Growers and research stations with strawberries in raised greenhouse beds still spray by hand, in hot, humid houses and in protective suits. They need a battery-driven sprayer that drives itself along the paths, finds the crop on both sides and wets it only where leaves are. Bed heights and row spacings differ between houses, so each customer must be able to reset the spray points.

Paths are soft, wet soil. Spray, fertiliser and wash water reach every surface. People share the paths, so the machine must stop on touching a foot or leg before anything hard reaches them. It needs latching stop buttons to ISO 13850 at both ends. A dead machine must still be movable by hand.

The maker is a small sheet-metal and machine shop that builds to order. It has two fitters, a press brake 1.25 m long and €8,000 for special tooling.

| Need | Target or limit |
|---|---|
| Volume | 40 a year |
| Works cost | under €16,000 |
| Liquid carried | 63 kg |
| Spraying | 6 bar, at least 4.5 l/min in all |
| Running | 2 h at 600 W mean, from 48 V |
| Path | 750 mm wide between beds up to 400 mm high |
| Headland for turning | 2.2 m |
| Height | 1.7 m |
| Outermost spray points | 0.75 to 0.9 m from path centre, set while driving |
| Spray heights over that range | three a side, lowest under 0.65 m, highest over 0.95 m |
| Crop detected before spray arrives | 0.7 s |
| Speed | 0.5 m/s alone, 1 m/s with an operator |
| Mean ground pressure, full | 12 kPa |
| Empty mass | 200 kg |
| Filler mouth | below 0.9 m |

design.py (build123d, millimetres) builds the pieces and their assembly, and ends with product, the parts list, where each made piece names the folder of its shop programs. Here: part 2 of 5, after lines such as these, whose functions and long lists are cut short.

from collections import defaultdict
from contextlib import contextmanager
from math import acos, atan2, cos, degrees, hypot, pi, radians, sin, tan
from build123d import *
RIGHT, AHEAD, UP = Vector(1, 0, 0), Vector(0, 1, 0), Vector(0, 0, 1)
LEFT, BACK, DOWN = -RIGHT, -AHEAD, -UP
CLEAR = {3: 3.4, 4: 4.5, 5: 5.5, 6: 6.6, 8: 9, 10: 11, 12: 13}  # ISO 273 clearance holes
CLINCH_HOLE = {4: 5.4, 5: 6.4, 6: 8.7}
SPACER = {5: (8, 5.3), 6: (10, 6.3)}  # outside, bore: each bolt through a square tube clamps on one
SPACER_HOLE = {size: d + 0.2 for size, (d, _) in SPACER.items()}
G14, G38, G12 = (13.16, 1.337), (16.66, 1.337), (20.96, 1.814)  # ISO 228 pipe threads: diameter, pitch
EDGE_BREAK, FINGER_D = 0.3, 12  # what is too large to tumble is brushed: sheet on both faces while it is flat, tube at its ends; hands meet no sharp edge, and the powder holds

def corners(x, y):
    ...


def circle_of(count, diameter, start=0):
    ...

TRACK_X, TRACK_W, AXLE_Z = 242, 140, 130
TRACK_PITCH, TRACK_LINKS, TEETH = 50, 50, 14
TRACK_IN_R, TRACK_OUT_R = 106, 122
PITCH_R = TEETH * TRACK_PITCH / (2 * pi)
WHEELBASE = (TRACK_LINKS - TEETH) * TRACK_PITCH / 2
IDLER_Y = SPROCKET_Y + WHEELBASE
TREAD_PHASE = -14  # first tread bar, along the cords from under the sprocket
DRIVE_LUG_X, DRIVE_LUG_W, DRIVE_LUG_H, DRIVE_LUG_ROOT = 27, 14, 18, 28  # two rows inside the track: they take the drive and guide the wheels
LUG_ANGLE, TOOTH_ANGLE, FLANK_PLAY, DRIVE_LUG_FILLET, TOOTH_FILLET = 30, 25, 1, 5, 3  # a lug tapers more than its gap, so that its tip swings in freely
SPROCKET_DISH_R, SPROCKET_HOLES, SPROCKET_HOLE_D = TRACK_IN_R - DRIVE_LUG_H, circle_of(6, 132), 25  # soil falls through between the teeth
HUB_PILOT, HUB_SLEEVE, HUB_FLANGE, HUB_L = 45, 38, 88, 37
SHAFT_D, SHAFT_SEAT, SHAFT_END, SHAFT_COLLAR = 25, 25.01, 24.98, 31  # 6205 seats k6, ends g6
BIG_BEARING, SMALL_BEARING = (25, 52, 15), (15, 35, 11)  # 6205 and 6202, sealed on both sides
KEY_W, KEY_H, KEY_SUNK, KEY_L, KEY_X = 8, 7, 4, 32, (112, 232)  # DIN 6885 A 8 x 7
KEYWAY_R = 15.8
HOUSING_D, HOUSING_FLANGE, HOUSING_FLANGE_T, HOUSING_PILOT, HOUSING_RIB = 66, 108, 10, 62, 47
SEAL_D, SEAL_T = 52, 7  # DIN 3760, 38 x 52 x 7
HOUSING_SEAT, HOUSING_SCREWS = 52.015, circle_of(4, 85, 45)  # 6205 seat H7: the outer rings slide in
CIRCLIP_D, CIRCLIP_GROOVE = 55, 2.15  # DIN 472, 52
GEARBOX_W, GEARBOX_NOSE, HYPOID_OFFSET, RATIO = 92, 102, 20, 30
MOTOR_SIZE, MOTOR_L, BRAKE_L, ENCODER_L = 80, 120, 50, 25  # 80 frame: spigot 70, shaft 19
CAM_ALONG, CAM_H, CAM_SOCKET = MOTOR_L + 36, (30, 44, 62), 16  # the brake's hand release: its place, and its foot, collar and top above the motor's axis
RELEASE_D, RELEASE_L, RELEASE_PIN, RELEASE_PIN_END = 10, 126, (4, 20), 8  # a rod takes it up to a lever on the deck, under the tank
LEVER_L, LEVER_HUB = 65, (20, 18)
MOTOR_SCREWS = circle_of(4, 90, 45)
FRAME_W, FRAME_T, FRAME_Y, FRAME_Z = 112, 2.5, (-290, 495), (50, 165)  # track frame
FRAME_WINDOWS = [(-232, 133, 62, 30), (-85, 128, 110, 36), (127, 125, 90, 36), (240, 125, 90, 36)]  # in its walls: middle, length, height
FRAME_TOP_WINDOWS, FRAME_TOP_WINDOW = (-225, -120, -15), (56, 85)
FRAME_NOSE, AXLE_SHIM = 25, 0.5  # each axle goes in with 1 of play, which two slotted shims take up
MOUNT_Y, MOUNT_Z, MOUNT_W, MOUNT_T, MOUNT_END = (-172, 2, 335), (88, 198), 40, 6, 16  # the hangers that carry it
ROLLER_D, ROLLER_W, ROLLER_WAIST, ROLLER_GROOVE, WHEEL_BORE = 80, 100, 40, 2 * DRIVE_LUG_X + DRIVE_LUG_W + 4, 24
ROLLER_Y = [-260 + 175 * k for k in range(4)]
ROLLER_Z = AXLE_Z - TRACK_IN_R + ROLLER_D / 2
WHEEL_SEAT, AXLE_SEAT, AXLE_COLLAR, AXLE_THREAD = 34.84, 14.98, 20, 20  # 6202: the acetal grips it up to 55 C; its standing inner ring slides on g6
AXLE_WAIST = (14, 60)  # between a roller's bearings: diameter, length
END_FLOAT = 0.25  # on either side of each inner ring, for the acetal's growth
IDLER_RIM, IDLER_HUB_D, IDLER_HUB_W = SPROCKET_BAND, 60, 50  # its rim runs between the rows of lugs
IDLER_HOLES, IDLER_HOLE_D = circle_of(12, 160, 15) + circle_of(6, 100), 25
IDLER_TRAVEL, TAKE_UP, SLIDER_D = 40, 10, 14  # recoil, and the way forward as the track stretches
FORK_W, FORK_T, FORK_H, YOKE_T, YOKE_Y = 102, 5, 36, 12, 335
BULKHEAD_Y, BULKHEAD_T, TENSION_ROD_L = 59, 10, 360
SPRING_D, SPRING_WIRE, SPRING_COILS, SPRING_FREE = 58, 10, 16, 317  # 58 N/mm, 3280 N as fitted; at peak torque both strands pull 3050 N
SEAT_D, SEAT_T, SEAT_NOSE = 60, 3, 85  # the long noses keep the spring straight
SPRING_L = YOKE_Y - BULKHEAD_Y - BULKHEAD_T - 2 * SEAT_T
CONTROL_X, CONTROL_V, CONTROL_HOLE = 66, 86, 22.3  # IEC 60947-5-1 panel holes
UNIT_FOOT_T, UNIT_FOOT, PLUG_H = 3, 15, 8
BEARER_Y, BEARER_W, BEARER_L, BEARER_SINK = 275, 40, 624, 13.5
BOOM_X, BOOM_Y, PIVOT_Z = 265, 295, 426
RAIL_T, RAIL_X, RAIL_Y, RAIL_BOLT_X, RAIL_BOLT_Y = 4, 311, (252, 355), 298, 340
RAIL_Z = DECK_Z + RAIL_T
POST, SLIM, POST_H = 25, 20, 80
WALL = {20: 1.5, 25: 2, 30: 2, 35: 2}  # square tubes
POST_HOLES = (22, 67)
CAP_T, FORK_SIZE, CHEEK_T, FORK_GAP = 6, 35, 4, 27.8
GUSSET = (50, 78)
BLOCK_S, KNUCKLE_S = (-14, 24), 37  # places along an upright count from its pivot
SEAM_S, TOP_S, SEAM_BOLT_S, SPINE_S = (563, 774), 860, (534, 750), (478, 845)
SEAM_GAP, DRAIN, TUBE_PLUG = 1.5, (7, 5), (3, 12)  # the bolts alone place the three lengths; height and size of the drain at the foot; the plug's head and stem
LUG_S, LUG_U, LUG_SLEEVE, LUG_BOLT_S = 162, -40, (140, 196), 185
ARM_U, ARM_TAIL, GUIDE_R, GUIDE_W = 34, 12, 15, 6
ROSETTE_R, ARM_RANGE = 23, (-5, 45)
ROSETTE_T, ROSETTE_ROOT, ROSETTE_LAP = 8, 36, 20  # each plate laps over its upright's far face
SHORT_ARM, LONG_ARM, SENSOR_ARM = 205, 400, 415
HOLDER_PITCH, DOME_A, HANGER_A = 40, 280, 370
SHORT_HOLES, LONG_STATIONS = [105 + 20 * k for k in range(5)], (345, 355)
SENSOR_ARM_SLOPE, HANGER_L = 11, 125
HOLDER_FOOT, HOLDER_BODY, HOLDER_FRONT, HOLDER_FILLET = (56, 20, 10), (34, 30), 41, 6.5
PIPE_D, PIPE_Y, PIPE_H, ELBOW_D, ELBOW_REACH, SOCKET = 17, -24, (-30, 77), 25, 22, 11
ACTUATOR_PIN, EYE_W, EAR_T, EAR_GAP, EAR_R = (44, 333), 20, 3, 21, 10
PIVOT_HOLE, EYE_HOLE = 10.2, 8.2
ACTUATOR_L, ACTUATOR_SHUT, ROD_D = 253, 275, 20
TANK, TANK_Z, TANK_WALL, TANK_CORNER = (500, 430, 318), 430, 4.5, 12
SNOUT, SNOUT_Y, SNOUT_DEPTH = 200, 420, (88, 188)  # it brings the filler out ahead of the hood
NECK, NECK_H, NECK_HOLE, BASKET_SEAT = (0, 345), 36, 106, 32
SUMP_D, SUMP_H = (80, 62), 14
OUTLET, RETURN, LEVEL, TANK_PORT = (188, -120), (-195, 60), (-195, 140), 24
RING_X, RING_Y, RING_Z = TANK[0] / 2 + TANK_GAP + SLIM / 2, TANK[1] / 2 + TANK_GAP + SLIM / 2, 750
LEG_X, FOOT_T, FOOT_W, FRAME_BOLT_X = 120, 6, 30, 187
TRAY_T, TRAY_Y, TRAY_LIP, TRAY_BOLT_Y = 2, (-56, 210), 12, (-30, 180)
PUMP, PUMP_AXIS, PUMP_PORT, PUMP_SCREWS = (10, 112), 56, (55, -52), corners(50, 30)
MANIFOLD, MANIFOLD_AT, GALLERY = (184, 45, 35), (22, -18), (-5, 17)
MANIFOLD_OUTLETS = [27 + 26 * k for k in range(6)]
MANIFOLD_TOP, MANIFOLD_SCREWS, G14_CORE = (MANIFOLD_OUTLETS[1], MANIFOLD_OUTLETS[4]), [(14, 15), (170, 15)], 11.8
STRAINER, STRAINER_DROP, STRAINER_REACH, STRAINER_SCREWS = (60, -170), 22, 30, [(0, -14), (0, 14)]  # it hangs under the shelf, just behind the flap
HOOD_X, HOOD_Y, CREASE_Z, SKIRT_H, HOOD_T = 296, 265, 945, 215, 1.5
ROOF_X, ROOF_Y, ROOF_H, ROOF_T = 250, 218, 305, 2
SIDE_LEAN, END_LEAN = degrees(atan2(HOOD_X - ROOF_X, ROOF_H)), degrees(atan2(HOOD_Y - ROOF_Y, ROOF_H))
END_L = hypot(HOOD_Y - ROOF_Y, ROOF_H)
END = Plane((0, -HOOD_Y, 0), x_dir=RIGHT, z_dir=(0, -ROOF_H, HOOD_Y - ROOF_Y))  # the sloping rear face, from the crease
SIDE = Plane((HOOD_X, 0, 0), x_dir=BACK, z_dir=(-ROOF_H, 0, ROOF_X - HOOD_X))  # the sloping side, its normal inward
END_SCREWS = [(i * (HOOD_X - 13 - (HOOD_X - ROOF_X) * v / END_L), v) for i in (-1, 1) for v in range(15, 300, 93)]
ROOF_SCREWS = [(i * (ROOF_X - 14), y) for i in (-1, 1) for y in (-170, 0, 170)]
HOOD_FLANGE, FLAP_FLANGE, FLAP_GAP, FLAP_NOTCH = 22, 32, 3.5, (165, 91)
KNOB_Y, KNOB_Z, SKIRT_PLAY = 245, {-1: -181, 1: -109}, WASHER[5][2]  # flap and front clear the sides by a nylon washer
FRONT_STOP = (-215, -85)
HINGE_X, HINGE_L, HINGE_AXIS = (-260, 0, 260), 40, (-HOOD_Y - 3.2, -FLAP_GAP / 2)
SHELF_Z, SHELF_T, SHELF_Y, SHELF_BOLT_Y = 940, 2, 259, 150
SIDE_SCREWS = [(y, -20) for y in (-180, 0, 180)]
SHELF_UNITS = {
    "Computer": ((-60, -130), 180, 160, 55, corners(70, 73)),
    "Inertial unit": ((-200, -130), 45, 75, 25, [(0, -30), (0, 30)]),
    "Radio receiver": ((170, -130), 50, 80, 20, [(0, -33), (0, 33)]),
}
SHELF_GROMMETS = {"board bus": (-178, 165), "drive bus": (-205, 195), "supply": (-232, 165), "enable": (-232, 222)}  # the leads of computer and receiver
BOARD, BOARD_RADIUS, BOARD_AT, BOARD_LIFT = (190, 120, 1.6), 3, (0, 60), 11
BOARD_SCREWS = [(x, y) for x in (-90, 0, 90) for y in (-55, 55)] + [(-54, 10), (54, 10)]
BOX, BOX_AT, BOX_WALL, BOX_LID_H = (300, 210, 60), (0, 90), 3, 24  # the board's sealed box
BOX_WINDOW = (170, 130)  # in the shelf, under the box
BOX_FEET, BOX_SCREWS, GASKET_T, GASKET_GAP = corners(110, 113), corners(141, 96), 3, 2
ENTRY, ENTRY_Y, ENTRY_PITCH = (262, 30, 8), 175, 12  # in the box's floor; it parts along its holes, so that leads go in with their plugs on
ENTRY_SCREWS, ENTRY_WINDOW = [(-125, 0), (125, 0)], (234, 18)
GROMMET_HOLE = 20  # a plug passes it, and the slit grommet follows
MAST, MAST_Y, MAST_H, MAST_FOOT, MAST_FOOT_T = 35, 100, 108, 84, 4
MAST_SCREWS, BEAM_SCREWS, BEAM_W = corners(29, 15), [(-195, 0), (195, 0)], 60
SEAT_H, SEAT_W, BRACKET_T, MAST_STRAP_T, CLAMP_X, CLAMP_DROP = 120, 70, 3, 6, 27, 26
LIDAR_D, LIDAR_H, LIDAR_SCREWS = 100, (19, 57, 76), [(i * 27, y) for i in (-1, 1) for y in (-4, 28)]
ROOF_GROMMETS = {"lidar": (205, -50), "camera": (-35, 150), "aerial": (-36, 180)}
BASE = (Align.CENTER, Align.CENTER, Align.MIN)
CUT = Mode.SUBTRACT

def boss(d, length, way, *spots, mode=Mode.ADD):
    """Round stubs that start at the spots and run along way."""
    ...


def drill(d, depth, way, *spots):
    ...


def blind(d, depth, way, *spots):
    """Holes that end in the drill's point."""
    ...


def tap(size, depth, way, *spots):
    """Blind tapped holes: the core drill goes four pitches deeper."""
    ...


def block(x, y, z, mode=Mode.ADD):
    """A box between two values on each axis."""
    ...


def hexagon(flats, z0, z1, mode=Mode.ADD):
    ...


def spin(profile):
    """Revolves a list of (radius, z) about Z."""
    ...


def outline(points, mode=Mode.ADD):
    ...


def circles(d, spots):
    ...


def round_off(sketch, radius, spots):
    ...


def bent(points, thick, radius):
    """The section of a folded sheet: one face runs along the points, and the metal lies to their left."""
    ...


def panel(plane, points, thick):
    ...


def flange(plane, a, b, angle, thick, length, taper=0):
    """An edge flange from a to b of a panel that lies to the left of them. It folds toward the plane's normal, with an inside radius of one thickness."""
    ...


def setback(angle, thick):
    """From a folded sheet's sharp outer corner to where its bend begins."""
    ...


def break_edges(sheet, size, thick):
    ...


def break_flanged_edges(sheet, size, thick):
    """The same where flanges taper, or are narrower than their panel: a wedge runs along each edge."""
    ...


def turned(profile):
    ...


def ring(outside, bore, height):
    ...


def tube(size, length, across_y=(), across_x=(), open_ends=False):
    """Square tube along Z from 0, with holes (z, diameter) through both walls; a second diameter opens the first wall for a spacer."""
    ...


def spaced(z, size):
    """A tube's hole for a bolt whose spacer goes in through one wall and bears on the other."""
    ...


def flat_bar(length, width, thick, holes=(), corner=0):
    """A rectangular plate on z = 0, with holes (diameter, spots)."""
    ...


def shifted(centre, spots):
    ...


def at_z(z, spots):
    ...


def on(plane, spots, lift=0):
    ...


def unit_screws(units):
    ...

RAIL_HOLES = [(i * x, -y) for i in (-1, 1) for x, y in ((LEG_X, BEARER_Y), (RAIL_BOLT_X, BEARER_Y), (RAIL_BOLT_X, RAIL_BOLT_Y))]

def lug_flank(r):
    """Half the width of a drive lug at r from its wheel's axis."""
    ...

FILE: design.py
def make_right_track_frame(edge_break=EDGE_BREAK):
    low, high = FRAME_Z
    x = FRAME_W / 2
    with BuildPart() as frame:
        with BuildSketch(Plane.XZ.offset(-FRAME_Y[0])):
            bent([(x, low), (x, high), (-x, high), (-x, low)], FRAME_T, FRAME_T)
        extrude(amount=FRAME_Y[0] - FRAME_Y[1])
        with BuildSketch(Plane.YZ):
            for y in ROLLER_Y:  # a roller, with its screws started, slides up these to their ends
                r = CLEAR[8] / 2
                outline([(y - r - 2, low), (y + r + 2, low), (y + r, low + 3), (y + r, ROLLER_Z), (y - r, ROLLER_Z), (y - r, low + 3)])
            with Locations(*[(y, ROLLER_Z) for y in ROLLER_Y]):
                Circle(CLEAR[8] / 2)
            outline([(FRAME_Y[1] - FRAME_NOSE, low), (FRAME_Y[1], low), (FRAME_Y[1], low + FRAME_NOSE)])  # clear of the track at full recoil
            with Locations(*[(y, MOUNT_Z[0]) for y in MOUNT_Y]):
                Circle(CLEAR[10] / 2)
            with Locations((IDLER_Y + (TAKE_UP - IDLER_TRAVEL) / 2, AXLE_Z)):
                SlotCenterToCenter(IDLER_TRAVEL + TAKE_UP - 0.5, SLIDER_D + 0.5)
            for y, z, length, height in FRAME_WINDOWS:
                with Locations((y, z)):
                    SlotOverall(length, height)
        extrude(amount=x, both=True, mode=CUT)
        with BuildSketch(Plane.YZ):
            with Locations((BULKHEAD_Y - 20, 119)):  # a spanner reaches the tension nuts through this
                RectangleRounded(34, 62, 8)
        extrude(amount=x, mode=CUT)
        with BuildSketch(Plane.XY.offset(high)):
            with Locations((0, FRAME_Y[1])):
                RectangleRounded(IDLER_HUB_D + 6, 2 * (FRAME_Y[1] - IDLER_Y + IDLER_TRAVEL + TRACK_IN_R + 5), 10)
            with Locations(*[(0, y) for y in FRAME_TOP_WINDOWS]):
                RectangleRounded(*FRAME_TOP_WINDOW, 15)
        extrude(amount=-FRAME_T, mode=CUT)
        drill(20, FRAME_T, LEFT, *[(x, y, MOUNT_Z[0]) for y in MOUNT_Y])  # the lower mounting screws go in through these
        break_edges(frame, edge_break, FRAME_T)
    return frame.part


def make_left_track_frame(edge_break=EDGE_BREAK):
    with BuildPart() as frame:
        add(make_right_track_frame(edge_break))
        mirror(about=Plane.YZ, mode=Mode.REPLACE)
    return frame.part


def make_frame_hanger():
    span = MOUNT_Z[1] - MOUNT_Z[0]
    return flat_bar(MOUNT_W, span + 2 * MOUNT_END, MOUNT_T, [(CLEAR[10] + 0.5, [(0, -span / 2), (0, span / 2)])], corner=8)


def make_bulkhead():
    x, top = FRAME_W / 2 - FRAME_T, FRAME_Z[1] - FRAME_T - AXLE_Z
    with BuildPart() as bulkhead:
        with BuildSketch():
            outline([(-x, -22), (-SEAT_D / 2, -22), (8 - SEAT_D / 2, -SEAT_D / 2), (SEAT_D / 2 - 8, -SEAT_D / 2), (SEAT_D / 2, -22), (x, -22), (x, top - 5), (x - 5, top), (5 - x, top), (-x, top - 5)])
            circles(CLEAR[12], [(0, 0)])
        extrude(amount=BULKHEAD_T)
    return bulkhead.part


def wheel_bore(width):
    """From the middle of a wheel to its face: the through bore and one bearing seat."""
    shoulder = width / 2 - SMALL_BEARING[2]
    return [(WHEEL_BORE / 2, shoulder), (WHEEL_SEAT / 2, shoulder), (WHEEL_SEAT / 2, width / 2 - 0.7), (WHEEL_SEAT / 2 + 0.7, width / 2)]


def both_ends(half):
    return half + [(r, -z) for r, z in half[::-1]]


ROLLER_RIM = [(ROLLER_D / 2 - 2, ROLLER_W / 2), (ROLLER_D / 2, ROLLER_W / 2 - 2), (ROLLER_D / 2, ROLLER_GROOVE / 2), (ROLLER_WAIST / 2, ROLLER_GROOVE / 2)]
IDLER_FACE = [(IDLER_HUB_D / 2 - 1, IDLER_HUB_W / 2), (IDLER_HUB_D / 2, IDLER_HUB_W / 2 - 1), (IDLER_HUB_D / 2, IDLER_RIM / 2 + 3), (IDLER_HUB_D / 2 + 3, IDLER_RIM / 2),
              (TRACK_IN_R - 1, IDLER_RIM / 2), (TRACK_IN_R, IDLER_RIM / 2 - 1)]


def make_roller():
    return turned(both_ends(wheel_bore(ROLLER_W) + ROLLER_RIM))


def make_idler():
    with BuildPart() as idler:
        spin(both_ends(wheel_bore(IDLER_HUB_W) + IDLER_FACE))
        drill(IDLER_HOLE_D, IDLER_RIM, UP, *at_z(-IDLER_RIM / 2, IDLER_HOLES))
    return idler.part


ROLLER_AXLE_L, IDLER_AXLE_L = FRAME_W - 2 * (FRAME_T + AXLE_SHIM), FORK_W - 2 * (FORK_T + AXLE_SHIM)


def axle_end(length, wheel):
    shoulder = wheel / 2 - SMALL_BEARING[2] - END_FLOAT
    return [(AXLE_SEAT / 2 - 0.6, length / 2), (AXLE_SEAT / 2, length / 2 - 0.6), (AXLE_SEAT / 2, shoulder), (AXLE_COLLAR / 2, shoulder)]


def axle(length, wheel, waist=None):
    middle = [(AXLE_COLLAR / 2, waist[1] / 2), (waist[0] / 2, waist[1] / 2)] if waist else []
    with BuildPart() as part:
        spin(both_ends([(0, length / 2)] + axle_end(length, wheel) + middle))
        for way in (UP, DOWN):
            tap(8, AXLE_THREAD, way, way * (-length / 2))
    return part.part


def make_roller_axle():
    return axle(ROLLER_AXLE_L, ROLLER_W, AXLE_WAIST)


def make_idler_axle():
    return axle(IDLER_AXLE_L, IDLER_HUB_W)


ROLLER_SPACER, IDLER_SPACER = ((AXLE_COLLAR, SMALL_BEARING[0], gap / 2 - END_FLOAT) for gap in (ROLLER_AXLE_L - ROLLER_W, IDLER_AXLE_L - IDLER_HUB_W))


def make_roller_spacer():
    return ring(*ROLLER_SPACER)


def make_idler_spacer():
    return ring(*IDLER_SPACER)


def make_idler_yoke():
    return flat_bar(FORK_W - 2 * FORK_T, FORK_H, YOKE_T, [(12, [(0, 0)])])


def make_fork_arm():
    with BuildPart() as arm:
        with BuildSketch():
            Rectangle(IDLER_Y - YOKE_Y + 8, FORK_H, align=(Align.MAX, Align.CENTER))
            Circle(FORK_H / 2)
            circles(CLEAR[8], [(0, 0)])
        extrude(amount=FORK_T / 2, both=True)
    return arm.part


SLIDER_NECK = (FRAME_W - FORK_W) / 2 + 0.8  # the sliders' heads keep the fork off the frame's walls
SLIDER_PROFILE = [(CLEAR[8] / 2, 0), (SLIDER_D / 2 - 0.4, 0), (SLIDER_D / 2, 0.4), (SLIDER_D / 2, SLIDER_NECK), (11, SLIDER_NECK), (11, SLIDER_NECK + 2), (CLEAR[8] / 2, SLIDER_NECK + 2)]
SEAT_PROFILE = [(6.25, 0), (SEAT_D / 2, 0), (SEAT_D / 2, SEAT_T), (SPRING_D / 2 - SPRING_WIRE - 0.7, SEAT_T), (SPRING_D / 2 - SPRING_WIRE - 0.7, SEAT_NOSE - 1),
                (SPRING_D / 2 - SPRING_WIRE - 1.7, SEAT_NOSE), (6.25, SEAT_NOSE)]


def make_slider():
    return turned(SLIDER_PROFILE)


def make_spring_seat():
    return turned(SEAT_PROFILE)


def make_track_spring():
    return ring(SPRING_D, SPRING_D - 2 * SPRING_WIRE, SPRING_L)


# ================================================================ booms
def make_boom_rail(edge_break=EDGE_BREAK):
    near, far, tab = -RAIL_Y[1], -RAIL_Y[0], -RING_Y + SLIM / 2 + 6
    tabs = [(i * LEG_X + j * (FOOT_W / 2 + 3), y) for i in (1, -1) for j, y in ((1, far), (1, tab), (-1, tab), (-1, far))]
    with BuildPart() as rail:
        with BuildSketch() as plan:
            points = [(-RAIL_X, near), (RAIL_X, near), (RAIL_X, far), *tabs, (-RAIL_X, far)]
            outline(points)
            round_off(plan, 3, points)
            circles(CLEAR[8] + 0.5, RAIL_HOLES)
        extrude(amount=RAIL_T)
        break_edges(rail, edge_break, RAIL_T)
    return rail.part


def make_pivot_post():
    return tube(POST, POST_H, across_y=[(z, 7) for z in POST_HOLES])


def make_post_gusset():
    with BuildPart() as gusset:
        with BuildSketch():
            outline([(0, 0), (GUSSET[0], 0), (GUSSET[0], 3), (3, GUSSET[1]), (0, GUSSET[1])])
        extrude(amount=CHEEK_T / 2, both=True)
    return gusset.part


def make_post_cap():
    return flat_bar(FORK_SIZE, FORK_GAP + 2 * CHEEK_T + 1, CAP_T, corner=2)


def make_fork_cheek():
    with BuildPart() as cheek:
        with BuildSketch():
            Rectangle(FORK_SIZE - 1, PIVOT_Z - RAIL_Z - POST_H - CAP_T, align=(Align.CENTER, Align.MAX))
            Circle((FORK_SIZE - 1) / 2)
            circles(PIVOT_HOLE, [(0, 0)])
        extrude(amount=CHEEK_T / 2, both=True)
    return cheek.part


def make_actuator_cheek():
    x, z = ACTUATOR_PIN[0], ACTUATOR_PIN[1] - RAIL_Z
    with BuildPart() as cheek:
        with BuildSketch():
            Rectangle(2 * (x + EAR_R), z - 5, align=(Align.CENTER, Align.MIN))
            with Locations((-x, z), (x, z)):
                Rectangle(2 * EAR_R, z, align=(Align.CENTER, Align.MAX))
                Circle(EAR_R)
                Circle(EYE_HOLE / 2, mode=CUT)
        extrude(amount=EAR_T / 2, both=True)
    return cheek.part


BUSH_D = 12


def make_pivot_block():
    with BuildPart() as foot:
        block((-POST / 2, POST / 2), (-POST / 2, POST / 2), BLOCK_S)
        drill(BUSH_D, POST, AHEAD, (0, -POST / 2, 0))
    return foot.part


def make_knuckle_plate():
    with BuildPart() as plate:
        with BuildSketch():
            outline([(-FORK_SIZE / 2, 12), (FORK_SIZE / 2, 12), (FORK_SIZE / 2, KNUCKLE_S), (-FORK_SIZE / 2, KNUCKLE_S)])
            Circle(FORK_SIZE / 2 + 0.5, mode=CUT)
        extrude(amount=CHEEK_T / 2, both=True)
    return plate.part


def make_lower_upright():
    return tube(POST, SEAM_S[0] - BLOCK_S[1], across_y=[spaced(s - BLOCK_S[1], 6) for s in (LUG_BOLT_S, SEAM_BOLT_S[0])], across_x=[DRAIN], open_ends=True)


def make_middle_upright():
    return tube(POST, SEAM_S[1] - SEAM_S[0] - 2 * SEAM_GAP, across_y=[spaced(SEAM_BOLT_S[1] - SEAM_S[0] - SEAM_GAP, 6)])


def make_top_upright():
    return tube(POST, TOP_S - SEAM_S[1])


def make_upright_spine():
    return tube(SLIM, SPINE_S[1] - SPINE_S[0], across_y=[spaced(s - SPINE_S[0], 6) for s in SEAM_BOLT_S])


def make_lug_sleeve():
    return tube(30, LUG_SLEEVE[1] - LUG_SLEEVE[0], across_y=[spaced(LUG_BOLT_S - LUG_SLEEVE[0], 6)])


def make_lug_ear():
    reach = -LUG_U - 15
    with BuildPart() as ear:
        with BuildSketch():
            outline([(0, -EAR_R), (reach, -16), (reach, 16), (0, EAR_R)])
            Circle(EAR_R)
            circles(EYE_HOLE, [(0, 0)])
        extrude(amount=EAR_T / 2, both=True)
    return ear.part


def arm_holes():
    """An arm's pivot, and the slot in which its locking screw swings."""
    Circle(CLEAR[6] / 2, mode=CUT)
    play = degrees((GUIDE_W - 5) / 2 / GUIDE_R)
    SlotArc(Edge.make_circle(GUIDE_R, start_angle=ARM_RANGE[0] + play, end_angle=ARM_RANGE[1] - play), GUIDE_W, mode=CUT)


PLATE_ROOT = POST / 2 - ROSETTE_LAP - ARM_U
ROSETTE_HOLES = circle_of(8, 2 * GUIDE_R)[2:]


def make_rosette():
    with BuildPart() as rosette:
        with BuildSketch():
            Circle(ROSETTE_R)
            Rectangle(-PLATE_ROOT, ROSETTE_ROOT, align=(Align.MAX, Align.CENTER))
            arm_holes()
            circles(CLEAR[5], ROSETTE_HOLES)
        extrude(amount=ROSETTE_T / 2, both=True)
    return rosette.part


def make_arm_gusset():
    root = POST / 2 - ARM_U
    with BuildPart() as gusset:
        with BuildSketch() as plan:
            tip = [(38, 0), (24, 26)]
            outline([(PLATE_ROOT, -42), (root, -42), *tip, (root, 22), (PLATE_ROOT, 22)])
            round_off(plan, 6, tip)
            arm_holes()
        extrude(amount=ROSETTE_T / 2, both=True)
    return gusset.part


ROOT_SLEEVES, HANGER_SLEEVE = [(0, 6), (GUIDE_R, 5)], (HANGER_A, 6)  # welded through the arm: place along it, bolt


def arm_tube(length, upright_holes=(), sleeves=()):
    return tube(SLIM, ARM_TAIL + length, [(ARM_TAIL + a, SPACER_HOLE[size]) for a, size in (*ROOT_SLEEVES, *sleeves)], [spaced(ARM_TAIL + a, 5) for a in upright_holes], open_ends=True)


def make_short_arm():
    return arm_tube(SHORT_ARM, SHORT_HOLES)


def make_long_arm():
    return arm_tube(LONG_ARM, [DOME_A, *(a + i * HOLDER_PITCH / 2 for a in LONG_STATIONS for i in (-1, 1))])


def make_sensor_arm():
    return arm_tube(SENSOR_ARM, sleeves=[HANGER_SLEEVE])


HANGER_THREAD = 14


def make_sensor_hanger():
    with BuildPart() as hanger:
        block((-POST / 2, POST / 2), (-SLIM / 2, SLIM / 2), (ARM_TAIL - HANGER_L, ARM_TAIL))
        drill(CLEAR[6], SLIM, AHEAD, (0, -SLIM / 2, 0))
        tap(8, HANGER_THREAD, UP, (0, 0, ARM_TAIL - HANGER_L))
    return hanger.part


HOLDER_BORE, HOLDER_BACK, HOLDER_SET_Z = PIPE_D + 0.5, -7, 16


def holder_plans():
    """The pipe holder from above: all of it, and the part that stands over the foot."""
    foot_x, foot_y, body_x = HOLDER_FOOT[0] / 2, HOLDER_FOOT[1] / 2, HOLDER_BODY[0] / 2
    nose = [(-body_x, -HOLDER_FRONT), (body_x, -HOLDER_FRONT)]
    with BuildSketch() as whole:
        ears = [(foot_x, -foot_y), (foot_x, foot_y), (-foot_x, foot_y), (-foot_x, -foot_y)]
        outline([*nose, (body_x, -foot_y), *ears, (-body_x, -foot_y)])
        round_off(whole, HOLDER_FILLET, [(body_x, -foot_y), (-body_x, -foot_y)])
        round_off(whole, 3, nose + ears)
    with BuildSketch() as body:
        points = [*nose, (body_x, HOLDER_BACK), (-body_x, HOLDER_BACK)]
        outline(points)
        round_off(body, 3, points)
    return whole.sketch, body.sketch


def make_pipe_holder():
    whole, body = holder_plans()
    with BuildPart() as holder:
        extrude(whole, amount=HOLDER_FOOT[2])
        extrude(body, amount=HOLDER_BODY[1])
        drill(HOLDER_BORE, HOLDER_BODY[1], UP, (0, PIPE_Y, 0))
        drill(CLEAR[5], HOLDER_FOOT[2], UP, (-HOLDER_PITCH / 2, 0, 0), (HOLDER_PITCH / 2, 0, 0))
        drill(6, HOLDER_FRONT + PIPE_Y, AHEAD, (0, -HOLDER_FRONT, HOLDER_SET_Z))
    return holder.part


# ================================================================ tank, cage and trays
def tank_skin():
    """The tank's outside: a box with a snout ahead and a sump at its outlet."""
    front, top = TANK[1] / 2, TANK[2]
    with BuildPart() as skin:
        Box(*TANK, align=BASE)
        with BuildSketch(Plane.YZ):
            outline([(front, top - SNOUT_DEPTH[1]), (SNOUT_Y, top - SNOUT_DEPTH[0]), (SNOUT_Y, top), (front, top)])
        extrude(amount=SNOUT / 2, both=True)
        fillet(skin.edges(), TANK_CORNER)
        with Locations((*OUTLET, -SUMP_H)):
            Cone(SUMP_D[1] / 2, SUMP_D[0] / 2, SUMP_H, align=BASE)
        fillet([edge for edge in skin.edges().filter_by(GeomType.CIRCLE) if edge.is_closed], TANK_CORNER / 2)
    return skin.part


def tank_room(skin):
    return offset(skin, -TANK_WALL, mode=Mode.PRIVATE)


def make_tank():
    outside = tank_skin()
    room = tank_room(outside)
    with BuildPart() as tank:
        add(outside)
        add(room, mode=CUT)
        drill(NECK_HOLE, TANK_WALL, DOWN, (*NECK, TANK[2]))
        drill(TANK_PORT, TANK_WALL, UP, (*OUTLET, -SUMP_H))
        drill(TANK_PORT, TANK_WALL, DOWN, *at_z(TANK[2], [RETURN, LEVEL]))
    return tank.part


VENT = 4  # lets the air out of a tube that is welded shut
LEG_L = RING_Z - SLIM - RAIL_Z - FOOT_T
SIDE_L, CROSS_L, SPAN_L = 2 * RING_Y + SLIM, 2 * RING_X - SLIM, 2 * RING_Y - SLIM
HOOD_POST_L = SHELF_Z - SLIM - RING_Z


def make_cage_foot():
    with BuildPart() as foot:
        with BuildSketch():
            RectangleRounded(FOOT_W, BEARER_Y - RING_Y + FOOT_W, 3)
            circles(CLEAR[8] + 0.5, [(0, (RING_Y - BEARER_Y) / 2)])
        extrude(amount=FOOT_T)
    return foot.part


def make_cage_leg():
    return tube(SLIM, LEG_L, across_x=[(12, VENT)])


def make_cage_bar():
    return tube(SLIM, RING_Z - TANK_Z, across_y=[(12, VENT)])


def make_tank_bearer():
    return tube(SLIM, SPAN_L, across_y=[(SPAN_L / 2, VENT)])


def make_cage_crossbar():
    return tube(SLIM, 2 * RING_X + SLIM, open_ends=True)


def make_ring_side():
    return tube(SLIM, SIDE_L, across_x=[spaced(SIDE_L / 2 + y, 6) for y in TRAY_BOLT_Y], open_ends=True)


def make_ring_end():
    return tube(SLIM, CROSS_L, across_x=[spaced(CROSS_L / 2 + i * FRAME_BOLT_X, 6) for i in (-1, 1)])


STUB_X = LEG_X - SLIM / 2  # the cage is open at the front for the tank's snout; the hood's frame is bolted across the gap


def make_ring_stub():
    return tube(SLIM, CROSS_L / 2 - STUB_X, across_x=[spaced(FRAME_BOLT_X - STUB_X, 6)])


def make_hood_post():
    return tube(SLIM, HOOD_POST_L)


def make_hood_rail():
    return tube(SLIM, SIDE_L, across_x=[spaced(SIDE_L / 2 + i * SHELF_BOLT_Y, 6) for i in (-1, 1)], open_ends=True)


TRAY_BOLTS = [(i * RING_X, y) for i in (-1, 1) for y in TRAY_BOLT_Y]
TRAY_NUTS = shifted(PUMP, PUMP_SCREWS) + shifted(MANIFOLD_AT, MANIFOLD_SCREWS)
TRAY_RISE = 14  # the tray's middle stands off the tank, for the nuts under it


def make_pump_tray():
    x, step = RING_X + SLIM / 2, RING_X - SLIM / 2 - 6
    top = Plane((0, 0, TRAY_RISE + TRAY_T), x_dir=RIGHT, z_dir=DOWN)
    with BuildPart() as tray:
        with BuildSketch(Plane.XZ.offset(-TRAY_Y[0])):
            bent([(-x, 0), (-step, 0), (-step, TRAY_RISE), (step, TRAY_RISE), (step, 0), (x, 0)], TRAY_T, TRAY_T)
        extrude(amount=TRAY_Y[0] - TRAY_Y[1])
        for i, y in zip((1, -1), TRAY_Y):
            flange(top, (i * (step - 16), -y), (-i * (step - 16), -y), 90, TRAY_T, TRAY_LIP - 2 * TRAY_T)
        drill(CLEAR[6] + 0.9, TRAY_T, UP, *TRAY_BOLTS)
        drill(CLINCH_HOLE[5], TRAY_T, UP, *at_z(TRAY_RISE, TRAY_NUTS))
        drill(48, TRAY_T, UP, *at_z(TRAY_RISE, [RETURN, LEVEL]))
    return tray.part


def manifold_ports():
    """Mouth and inward way of each G1/4 port, and the depth of its core hole."""
    length, width, height = MANIFOLD
    y, z = GALLERY
    return [(Vector(0, y, z), RIGHT, length / 2), (Vector(length, y, z), LEFT, length / 2),
            *[(Vector(x, -width / 2, z), AHEAD, SOCKET + 3) for x in MANIFOLD_OUTLETS], *[(Vector(x, y, height), DOWN, SOCKET + 3) for x in MANIFOLD_TOP]]


def make_manifold():
    with BuildPart() as manifold:
        Box(*MANIFOLD, align=(Align.MIN, Align.CENTER, Align.MIN))
        for mouth, way, depth in manifold_ports():
            blind(G14_CORE, depth, way, mouth)
            drill(G14[0], SOCKET, way, mouth)
        drill(CLEAR[5], MANIFOLD[2], UP, *MANIFOLD_SCREWS)
    return manifold.part


SHELF_NUTS = unit_screws(SHELF_UNITS) + shifted(BOX_AT, BOX_FEET) + shifted((0, ENTRY_Y), ENTRY_SCREWS)


def make_shelf():
    x, y = HOOD_X - HOOD_T - 2 * SHELF_T, SHELF_Y - 2 * SHELF_T
    top, under = Plane((0, 0, SHELF_T), x_dir=RIGHT, z_dir=DOWN), Plane.XY
    with BuildPart() as shelf:
        with BuildSketch():
            Rectangle(2 * x, 2 * y)
            circles(CLEAR[6] + 0.9, corners(RING_X, SHELF_BOLT_Y))
            circles(CLINCH_HOLE[4], SHELF_NUTS)
            circles(CLEAR[4], shifted(STRAINER, STRAINER_SCREWS))
            circles(GROMMET_HOLE, SHELF_GROMMETS.values())
            with Locations((0, ENTRY_Y)):
                RectangleRounded(*ENTRY_WINDOW, 4, mode=CUT)
            with Locations(BOARD_AT):
                RectangleRounded(*BOX_WINDOW, 20, mode=CUT)
        extrude(amount=SHELF_T)
        for i in (-1, 1):
            flange(top, (i * x, -i * 210), (i * x, i * 210), 90, SHELF_T, 24)
            flange(under, (i * 240, i * y), (-i * 240, i * y), 90, SHELF_T, 12)
            drill(CLINCH_HOLE[4], SHELF_T, LEFT * i, *[(i * (HOOD_X - HOOD_T), sy, CREASE_Z + z - SHELF_Z) for sy, z in SIDE_SCREWS])
    return shelf.part


def make_controller_board():
    return flat_bar(*BOARD, [(3.2, BOARD_SCREWS)], corner=BOARD_RADIUS)


# ================================================================ hood and mast; heights count from the crease
def make_hood_side(edge_break=EDGE_BREAK):
    t, height = HOOD_T, ROOF_H - ROOF_T
    slant = cos(radians(SIDE_LEAN))
    corner = degrees(acos(sin(radians(SIDE_LEAN)) * sin(radians(END_LEAN))))
    lean = (HOOD_Y - ROOF_Y) / ROOF_H * slant
    edge = lambda v: HOOD_Y - t / cos(radians(END_LEAN)) - lean * v - setback(corner, t) * hypot(1, lean)
    low, high = setback(SIDE_LEAN, t), height / slant - setback(90 - SIDE_LEAN, t)
    with BuildPart() as side:
        panel(SIDE, [(-edge(low), low), (edge(low), low), (edge(high), high), (-edge(high), high)], t)
        flange(SIDE, (-edge(low), low), (edge(low), low), SIDE_LEAN, t, SKIRT_H - low)
        flange(SIDE, (edge(high) - 25, high), (25 - edge(high), high), 90 - SIDE_LEAN, t, HOOD_FLANGE)
        flange(SIDE, (edge(low + 4), low + 4), (edge(high), high), corner, t, HOOD_FLANGE)
        flange(SIDE, (-edge(high), high), (-edge(low + 4), low + 4), corner, t, HOOD_FLANGE)
        for j in (-1, 1):
            drill(CLINCH_HOLE[4], 3 * t, Vector(0, -j * END.z_dir.Y, -END.z_dir.Z), *[(p.X, j * p.Y, p.Z) for p in on(END, END_SCREWS[4:])])
            drill(CLINCH_HOLE[5], t, LEFT, (HOOD_X, -j * KNOB_Y, KNOB_Z[j]))
        drill(CLINCH_HOLE[4], t, DOWN, *at_z(height, ROOF_SCREWS[3:]))
        drill(CLEAR[4] + 0.5, t, LEFT, *[(HOOD_X, y, z) for y, z in SIDE_SCREWS])
        break_flanged_edges(side, edge_break, t)
    return side.part


def make_hood_back(edge_break=EDGE_BREAK):
    with BuildPart() as back:
        with BuildSketch(END):
            outline([(-HOOD_X, 0), (HOOD_X, 0), (ROOF_X, END_L), (-ROOF_X, END_L)])
            circles(CLEAR[4] + 0.5, END_SCREWS)
        extrude(amount=-HOOD_T)
        break_edges(back, edge_break, HOOD_T)
    return back.part


SKIRT = Plane((0, -HOOD_Y, 0), x_dir=LEFT, z_dir=AHEAD)
SKIRT_X = HOOD_X + SKIRT_PLAY - HOOD_T


def make_hood_front(edge_break=EDGE_BREAK):
    t, top = HOOD_T, -setback(END_LEAN, HOOD_T)
    x, z = SNOUT / 2 + 2 * TANK_CORNER / 3, TANK_Z + TANK[2] + 5 - CREASE_Z
    with BuildPart() as front:
        panel(SKIRT, [(-SKIRT_X, -SKIRT_H), (-x, -SKIRT_H), (-x, z), (x, z), (x, -SKIRT_H), (SKIRT_X, -SKIRT_H), (SKIRT_X, top), (-SKIRT_X, top)], t)
        flange(SKIRT, (SKIRT_X, top), (-SKIRT_X, top), END_LEAN, t, END_L + top, taper=SKIRT_X - ROOF_X)
        flange(SKIRT, (SKIRT_X, -SKIRT_H), (SKIRT_X, -40), 90, t, FLAP_FLANGE - 2 * t)
        flange(SKIRT, (-SKIRT_X, -40), (-SKIRT_X, -SKIRT_H), 90, t, FLAP_FLANGE - 2 * t)
        drill(CLEAR[4] + 0.5, t, -END.z_dir, *on(END, END_SCREWS))
        for i in (-1, 1):
            drill(CLEAR[5] + 0.5, t, RIGHT * i, (i * (HOOD_X + SKIRT_PLAY), -KNOB_Y, KNOB_Z[i]))
        drill(CONTROL_HOLE, t, AHEAD, *on(SKIRT, [FRONT_STOP]))
        break_flanged_edges(front, edge_break, t)
    return front.part

def make_hood_flap(edge_break=EDGE_BREAK):
    t, (notch_x, notch_h) = HOOD_T, FLAP_NOTCH
    notch_z = notch_h - SKIRT_H
    with BuildPart() as flap:
        with BuildSketch(SKIRT) as face:
            outline([(-notch_x, -SKIRT_H), (SKIRT_X, -SKIRT_H), (SKIRT_X, -FLAP_GAP), (-SKIRT_X, -FLAP_GAP), (-SKIRT_X, notch_z), (-notch_x, notch_z)])
            round_off(face, 32, [(-notch_x, notch_z)])
        extrude(amount=t)
        flange(SKIRT, (SKIRT_X, -SKIRT_H), (SKIRT_X, -FLAP_GAP), 90, t, FLAP_FLANGE - 2 * t)
        flange(SKIRT, (-SKIRT_X, -FLAP_GAP), (-SKIRT_X, notch_z), 90, t, FLAP_FLANGE - 2 * t)
        for i in (-1, 1):  # open slots swing onto the thumb screws
            swing = degrees(atan2(-KNOB_Y - HINGE_AXIS[0], HINGE_AXIS[1] - KNOB_Z[i])) + 3
            with BuildSketch(Plane.YZ.offset(i * (HOOD_X + SKIRT_PLAY))):
                with Locations(Pos(-KNOB_Y, KNOB_Z[i]) * Rot(Z=swing) * Pos(10, 0)):
                    SlotCenterToCenter(20, 6.5)
            extrude(amount=i * t, mode=CUT)
        break_edges(flap, edge_break, t)
    return flap.part


def make_roof(edge_break=EDGE_BREAK):
    t = ROOF_T
    top = Plane((0, 0, 0), x_dir=RIGHT, z_dir=DOWN)
    y = ROOF_Y - HOOD_T / cos(radians(END_LEAN)) - setback(90 - END_LEAN, t)
    with BuildPart() as roof:
        with BuildSketch():
            Rectangle(2 * ROOF_X, 2 * y)
            circles(CLEAR[4] + 0.5, ROOF_SCREWS)
            circles(CLEAR[5], shifted((0, MAST_Y), MAST_SCREWS + BEAM_SCREWS))
            circles(GROMMET_HOLE, ROOF_GROMMETS.values())
        extrude(amount=-t)
        for i in (-1, 1):
            flange(top, (i * (ROOF_X - 32), i * y), (-i * (ROOF_X - 32), i * y), 90 - END_LEAN, t, 16)
        break_flanged_edges(roof, edge_break, t)
    return roof.part


def make_mast_beam():
    with BuildPart() as beam:
        with BuildSketch(Plane.YZ):
            bent([(BEAM_W / 2, -22), (BEAM_W / 2, 0), (-BEAM_W / 2, 0), (-BEAM_W / 2, -22)], ROOF_T, ROOF_T)
        extrude(amount=ROOF_X - 32, both=True)
        drill(CLINCH_HOLE[5], ROOF_T, DOWN, *MAST_SCREWS, *BEAM_SCREWS)
    return beam.part


def make_mast_foot():
    with BuildPart() as foot:
        with BuildSketch():
            Circle(MAST_FOOT / 2)
            circles(CLEAR[5], MAST_SCREWS)
        extrude(amount=MAST_FOOT_T)
    return foot.part


def make_mast():
    return tube(MAST, MAST_H, across_x=[DRAIN])


def make_lidar_bracket():
    y = -MAST / 2 - BRACKET_T
    with BuildPart() as bracket:
        with BuildSketch(Plane.YZ):
            bent([(40, 0), (y, 0), (y, -40)], BRACKET_T, BRACKET_T)
        extrude(amount=SEAT_W / 2, both=True)
        drill(CLEAR[4], BRACKET_T, DOWN, *LIDAR_SCREWS)
        drill(CLEAR[5], BRACKET_T, AHEAD, (-CLAMP_X, y, -CLAMP_DROP), (CLAMP_X, y, -CLAMP_DROP))
    return bracket.part


def make_mast_strap():
    return flat_bar(SEAT_W, 22, MAST_STRAP_T, [(5, [(-CLAMP_X, 0), (CLAMP_X, 0)])], corner=3)


# ================================================================ bought: fasteners and bearings
CAP_HEAD = {4: (7, 3), 5: (8.5, 4), 6: (10, 5), 8: (13, 6), 10: (16, 8)}  # ISO 4762: head, key
BUTTON_HEAD = {3: (5.7, 1.65, 2), 4: (7.6, 2.2, 2.5), 5: (9.5, 2.75, 3), 6: (10.5, 3.3, 4), 8: (14, 4.4, 5)}  # ISO 7380: head, height, key
FLATS = {4: 7, 5: 8, 6: 10, 8: 13, 10: 16, 12: 18}
LOCK_NUT = {4: (3.2, 5), 5: (4.7, 6.2), 6: (5.2, 7), 8: (6.8, 9.2)}  # ISO 10511: hexagon, overall
CLINCH_NUT = {4: (7.9, 2), 5: (8.7, 2), 6: (11, 4)}


def make_cap_screw(size, length):
    head, key = CAP_HEAD[size]
    with BuildPart() as screw:
        boss(head, size, UP, (0, 0, 0))
        boss(size, length, DOWN, (0, 0, 0))
        hexagon(key, size / 2, size, CUT)
    return screw.part


def make_button_screw(size, length):
    head, height, key = BUTTON_HEAD[size]
    with BuildPart() as screw:
        spin([(0, -length), (size / 2, -length), (size / 2, 0), (head / 2, 0), (head / 2, 0.15 * height), (0.42 * head, 0.55 * height), (0.62 * key, height), (0, height)])
        hexagon(key, 0.4 * height, height, CUT)
    return screw.part


def make_countersunk_screw(size, length):
    head, key = 2.24 * size, BUTTON_HEAD[size][2]
    with BuildPart() as screw:
        spin([(0, -length), (size / 2, -length), (size / 2, (size - head) / 2), (head / 2, 0), (0, 0)])
        hexagon(key, -0.4 * size, 0, CUT)
    return screw.part


def make_hex_bolt(size, length):
    with BuildPart() as bolt:
        hexagon(FLATS[size], 0, 0.66 * size)
        boss(size, length, DOWN, (0, 0, 0))
    return bolt.part


def make_thumb_screw():
    return turned([(0, -10), (2.5, -10), (2.5, 0), (5, 0), (5, 3), (9.5, 3), (10, 3.5), (10, 7.5), (9.5, 8), (0, 8)])


def make_nut(bore, flats, height, collar=0):
    with BuildPart() as nut:
        hexagon(flats, 0, height)
        if collar:
            boss(0.92 * flats, collar, UP, (0, 0, 0))
        drill(bore, max(height, collar), UP, (0, 0, 0))
    return nut.part


def make_lock_nut(size):
    return make_nut(size, FLATS[size], *LOCK_NUT[size])


def make_clinch_nut(size):
    (d, height), shank = CLINCH_NUT[size], CLINCH_HOLE[size]
    return turned([(size / 2, -0.9), (shank / 2, -0.9), (shank / 2, 0), (d / 2, 0), (d / 2, height), (size / 2, height)])


def make_rod(d, z0, z1):
    return turned([(0, z0), (d / 2, z0), (d / 2, z1), (0, z1)])


def make_inner_ring(bearing):
    bore, outside, width = bearing
    return ring(bore + 0.32 * (outside - bore), bore, width)


def make_outer_ring(bearing):
    bore, outside, width = bearing
    return ring(outside, bore + 0.32 * (outside - bore) + 0.1, width)


def make_key():
    with BuildPart() as key:
        with BuildSketch():
            SlotOverall(KEY_L, KEY_W)
        extrude(amount=KEY_H)
    return key.part


def make_circlip():
    with BuildPart() as clip:
        spin([(23.3, 0), (CIRCLIP_D / 2, 0), (CIRCLIP_D / 2, 2), (23.3, 2)])
        block((0, CIRCLIP_D), (-5, 5), (0, 2), CUT)
    return clip.part


def make_shaft_seal():
    return turned([(HUB_SLEEVE / 2, 2), (HUB_SLEEVE / 2 + 1.5, 0), (SEAL_D / 2, 0), (SEAL_D / 2, SEAL_T), (HUB_SLEEVE / 2 + 1.5, SEAL_T), (HUB_SLEEVE / 2, SEAL_T - 2)])


E_CLIP = {8: (6, 12, 0.7), 10: (8, 16, 1)}  # DIN 6799 by pin: groove, outside, thickness
PIN_PLAY = 1


def make_pin(d, grip, length):
    groove, _, thick = E_CLIP[d]
    r, slot = d / 2 - 0.02, -grip - PIN_PLAY
    return turned([(0, 2.5), (r + 1.5, 2.5), (r + 2, 2), (r + 2, 0), (r, 0), (r, slot), (groove / 2, slot), (groove / 2, slot - thick - 0.05), (r, slot - thick - 0.05),
                   (r, 0.7 - length), (r - 0.7, -length), (0, -length)])


def make_e_clip(d):
    groove, outside, thick = E_CLIP[d]
    with BuildPart() as clip:
        spin([(groove / 2, 0), (outside / 2, 0), (outside / 2, thick), (groove / 2, thick)])
        block((0, outside), (-0.42 * groove, 0.42 * groove), (0, thick), CUT)
    return clip.part


def make_pivot_bush():
    return turned([(5.02, -11), (BUSH_D / 2 + 0.02, -11), (BUSH_D / 2 + 0.02, 0), (9, 0), (9, 1), (5.02, 1)])


def make_spacer(size, length):
    return ring(*SPACER[size], length)


SADDLE = (21, 21)  # the room for leads inside it


def make_axle_shim():
    with BuildPart() as shim:
        with BuildSketch():
            Circle(AXLE_COLLAR / 2)
            with Locations((0, AXLE_COLLAR / 2)):
                SlotCenterToCenter(AXLE_COLLAR, 8.5, rotation=90, mode=CUT)
        extrude(amount=AXLE_SHIM)
    return shim.part


def make_tube_plug():
    (head, stem), bore = TUBE_PLUG, POST - 2 * WALL[POST]
    with BuildPart() as plug:
        with BuildSketch():
            RectangleRounded(POST, POST, WALL[POST] + 0.5)
        extrude(amount=head)
        chamfer(plug.edges().group_by(Axis.Z)[-1], 1)
        with BuildSketch():
            RectangleRounded(bore + 0.04, bore + 0.04, 2)
            RectangleRounded(bore - 4, bore - 4, 1, mode=CUT)
        extrude(amount=-stem)
    return plug.part


def make_tie_base():
    with BuildPart() as base:
        Box(18, 22, 1.5, align=BASE)
        Box(10, 10, 4.5, align=BASE)
        block((-5, 5), (-2.2, 2.2), (1.5, 3), CUT)
    return base.part


def make_cable_saddle():
    with BuildPart() as saddle:
        with BuildSketch(Plane.XZ):
            Rectangle(SADDLE[0] + 12, 1.5, align=(Align.CENTER, Align.MAX))
            with Locations((0, -1.5 - SADDLE[1] / 2)):
                RectangleRounded(SADDLE[0] + 3, SADDLE[1] + 3, 3.5)
                RectangleRounded(*SADDLE, 2, mode=CUT)
        extrude(amount=7, both=True)
    return saddle.part


def make_cable_tie(size, bundle, bundle_d):
    """A tie round a square tube and the leads that lie beside it."""
    with BuildSketch() as held:
        reach = bundle_d / 2
        x0, x1, y1 = min(-size / 2, bundle[0] - reach), max(size / 2, bundle[0] + reach), bundle[1] + reach
        points = [(-size / 2, -size / 2), (size / 2, -size / 2), (size / 2, size / 2 - 4), (x1, bundle[1] - reach / 2), (x1, y1), (bundle[0] - reach, y1), (x0, size / 2), (-size / 2, size / 2 - 4)]
        outline([p for k, p in enumerate(points) if p != points[k - 1]])
    with BuildPart() as tie:
        with BuildSketch():
            offset(held.sketch, 1)
            add(held.sketch, mode=CUT)
            with Locations((size / 2 + 2.5, -size / 2 + 4)):
                Rectangle(4, 5)
        extrude(amount=1.8, both=True)
    return tie.part


# ================================================================ bought: drive
def along_track(s):
    """The place on the track's cords s from under the sprocket, going round its rear; Z points outward."""
    half = pi * PITCH_R
    s %= TRACK_LINKS * TRACK_PITCH
    front, rest = divmod(s, half + WHEELBASE)
    turn, run = min(rest, half) / PITCH_R, max(rest - half, 0)
    return Pos(0, WHEELBASE - run if front else run, 0) * Rot(X=180 - degrees(turn) - 180 * front) * Pos(0, 0, PITCH_R)


def make_track():
    inner, outer, crest = TRACK_IN_R - PITCH_R, TRACK_OUT_R - PITCH_R, AXLE_Z - PITCH_R
    with BuildPart() as bar:
        with BuildSketch(Plane.YZ):
            outline([(-7, outer - 2), (7, outer - 2), (3.5, crest), (-3.5, crest)])
        extrude(amount=TRACK_W / 2 - 2, both=True)
        block((-14, 14), (-13, 13), (outer - 2, crest - 3))
        block((-10, 10), (-10, 10), (crest - 5, crest), CUT)
    with BuildPart() as lugs:
        for i in (-1, 1):
            with BuildSketch(Plane.XY.offset(outer - 3)):
                with Locations((i * 45, 0)):
                    SlotOverall(32, 8, rotation=-i * 48)
            extrude(amount=crest - outer + 2)
    with BuildPart() as drive_lugs:
        root, tip = lug_flank(TRACK_IN_R + 2), [(i * lug_flank(SPROCKET_DISH_R), inner - DRIVE_LUG_H) for i in (-1, 1)]
        for x in (-DRIVE_LUG_X, DRIVE_LUG_X):
            with BuildSketch(Plane.YZ.offset(x)) as side:
                outline([(-root, inner + 2), *tip, (root, inner + 2)])
                round_off(side, DRIVE_LUG_FILLET, tip)
            extrude(amount=DRIVE_LUG_W / 2, both=True)
    links = [TREAD_PHASE + TRACK_PITCH * k for k in range(TRACK_LINKS)]
    with BuildPart() as track:
        with BuildSketch(Plane.YZ):
            with Locations((WHEELBASE / 2, 0)):
                SlotCenterToCenter(WHEELBASE, 2 * TRACK_OUT_R)
                SlotCenterToCenter(WHEELBASE, 2 * TRACK_IN_R, mode=CUT)
        extrude(amount=TRACK_W / 2, both=True)
        with Locations(*map(along_track, links)):
            add([bar.part, *drive_lugs.solids()])
        with Locations(*[along_track(s + TRACK_PITCH / 2) for s in links]):
            add(lugs.solids())
    return track.part


def make_gearbox_case():
    x = GEARBOX_W / 2
    with BuildPart() as case:
        with BuildSketch(Plane.YZ):
            with Locations((2, 0)):
                RectangleRounded(120, 116, 14)
        extrude(amount=x, both=True)
        boss(64, GEARBOX_NOSE - 55, AHEAD, (0, 50, HYPOID_OFFSET))
        with BuildSketch(Plane.XZ.offset(-GEARBOX_NOSE)):
            with Locations((0, HYPOID_OFFSET)):
                RectangleRounded(MOTOR_SIZE, MOTOR_SIZE, 6)
        extrude(amount=14)
        drill(104, 56, RIGHT, (-28, 0, 0))
        drill(40.1, GEARBOX_W, RIGHT, (-x, 0, 0))
        drill(30.1, GEARBOX_NOSE - 30, BACK, (0, GEARBOX_NOSE, HYPOID_OFFSET))
        drill(40.1, 12.1, BACK, (0, GEARBOX_NOSE - 19.95, HYPOID_OFFSET))
        drill(70.05, 4, BACK, (0, GEARBOX_NOSE, HYPOID_OFFSET))
        drill(6, 14, BACK, *[(sx, GEARBOX_NOSE, HYPOID_OFFSET + z) for sx, z in MOTOR_SCREWS])
        for i in (-1, 1):
            drill(HOUSING_PILOT + 0.05, 5, LEFT * i, (i * x, 0, 0))
            drill(8, 15, LEFT * i, *[(i * x, y, z) for y, z in HOUSING_SCREWS])
    return case.part


def make_gearbox_output():
    with BuildPart() as output:
        spin([(SHAFT_D / 2, -40), (20, -40), (20, -27.95), (23, -27.95), (23, 12), (49, 12), (49, 26), (23, 26), (23, 27.95), (20, 27.95), (20, 40), (SHAFT_D / 2, 40)])
        block((0, KEYWAY_R), (-KEY_W / 2, KEY_W / 2), (-40, 40), CUT)
    return output.part


def make_gearbox_input():
    with BuildPart() as pinion:
        spin([(9.5, -4), (15, -4), (15, -20), (20, -20), (20, -32), (15, -32), (15, -46), (11, -46), (11, -74), (0, -74), (0, -37), (9.5, -37)])
        block((0, 12.3), (-3, 3), (-37, -4), CUT)
    return pinion.part


MOTOR_PLUGS = {"power": MOTOR_L - 22, "brake": MOTOR_L + 12, "encoder": MOTOR_L + BRAKE_L + ENCODER_L / 2}


def motor_section(z, length, bore, plug):
    """A length of the motor's eight-sided housing, with a socket on top."""
    with BuildSketch(Plane.XY.offset(z)) as section:
        Rectangle(MOTOR_SIZE - 4, MOTOR_SIZE - 4)
        chamfer(section.vertices(), 22.2)
        Circle(bore / 2, mode=CUT)
    extrude(section.sketch, amount=length)
    boss(14, PLUG_H + 2, AHEAD, (0, MOTOR_SIZE / 2 - 2, MOTOR_PLUGS[plug]))


def make_motor_stator():
    with BuildPart() as stator:
        with BuildSketch():
            RectangleRounded(MOTOR_SIZE, MOTOR_SIZE, 6)
            circles(CLEAR[6], MOTOR_SCREWS)
        extrude(amount=8)
        boss(70, 3, DOWN, (0, 0, 0))
        motor_section(8, MOTOR_L - 8, 47, "power")
        drill(20.05, 11, UP, (0, 0, -3))
    return stator.part


def make_motor_rotor():
    end = MOTOR_L + BRAKE_L + ENCODER_L - 8
    with BuildPart() as rotor:
        spin([(0, -35), (9.5, -35), (9.5, -3), (10, -3), (10, 16), (23, 16), (23, MOTOR_L - 12), (7.5, MOTOR_L - 12), (7.5, end), (0, end)])
        block((0, 12), (-3, 3), (-32, -7))
    return rotor.part


def make_motor_brake():
    with BuildPart() as brake:
        motor_section(MOTOR_L, BRAKE_L, 15.05, "brake")
        boss(24, CAM_H[1] - CAM_H[0], AHEAD, (0, CAM_H[0], CAM_ALONG))
        drill(14.05, CAM_H[1] - CAM_H[0], AHEAD, (0, CAM_H[0], CAM_ALONG))
    return brake.part


def make_brake_cam():
    """A quarter turn lifts the armature, latches there, and opens the switch that keeps the driver off."""
    foot, collar, top = CAM_H
    r, floor = RELEASE_PIN[1] / 2, top - CAM_SOCKET
    with BuildPart() as cam:
        spin([(0, foot), (7, foot), (7, collar), (r, collar), (r, top), (RELEASE_D / 2 + 0.03, top), (RELEASE_D / 2 + 0.03, floor), (0, floor)])
        drill(RELEASE_PIN[0], 2 * r, RIGHT, (-r, 0, floor + RELEASE_PIN_END))
    return cam.part


def make_release_lever():
    """Its origin lies on the cross pin."""
    d, height = LEVER_HUB
    top = RELEASE_PIN_END + 3
    with BuildPart() as lever:
        boss(d, height, DOWN, (0, 0, top))
        with BuildSketch(Plane.XY.offset(top)):
            with Locations((0, LEVER_L / 2)):
                SlotOverall(LEVER_L, 8, rotation=90)
        extrude(amount=-12)
        drill(RELEASE_D + 0.06, height, DOWN, (0, 0, RELEASE_PIN_END))
        drill(RELEASE_PIN[0], d, RIGHT, (-d / 2, 0, 0))
    return lever.part


def make_motor_encoder():
    with BuildPart() as encoder:
        motor_section(MOTOR_L + BRAKE_L, ENCODER_L, 15.5, "encoder")
        boss(30, 4, DOWN, (0, 0, MOTOR_L + BRAKE_L + ENCODER_L))
    return encoder.part


ACTUATOR_PLUG = Vector(59, 7, 23)


def make_actuator_case():
    with BuildPart() as case:
        boss(2 * EAR_R - 2, EYE_W, AHEAD, (0, -EYE_W / 2, 0))
        block((1 - EAR_R, EAR_R - 1), (-EYE_W / 2, EYE_W / 2), (0, 13))
        with BuildSketch(Plane.XY.offset(13)):
            with Locations((17, 0)):
                SlotOverall(72, 38)
        extrude(amount=19)
        with BuildSketch(Plane.XY.offset(32)):
            RectangleRounded(31, 31, 9)
            Circle(12.55, mode=CUT)
        extrude(amount=ACTUATOR_L - 10 - 32)
        boss(6, 3, UP, (16.5, -15, 32), (16.5, 15, 32))
        boss(8, 10, LEFT, ACTUATOR_PLUG)
        drill(8.1, EYE_W, AHEAD, (0, -EYE_W / 2, 0))
    return case.part


def make_actuator_motor():
    with BuildPart() as motor:
        spin([(0, 0), (17.5, 0), (17.5, 62), (16, 62), (16, 68), (6, 68), (6, 71), (0, 71)])
        boss(5, 2, UP, *at_z(68, circle_of(2, 23, 45)))
    return motor.part


def make_actuator_cap():
    with BuildPart() as cap:
        with BuildSketch():
            RectangleRounded(33, 33, 10)
            Circle(ROD_D / 2 + 0.03, mode=CUT)
        extrude(amount=10)
    return cap.part
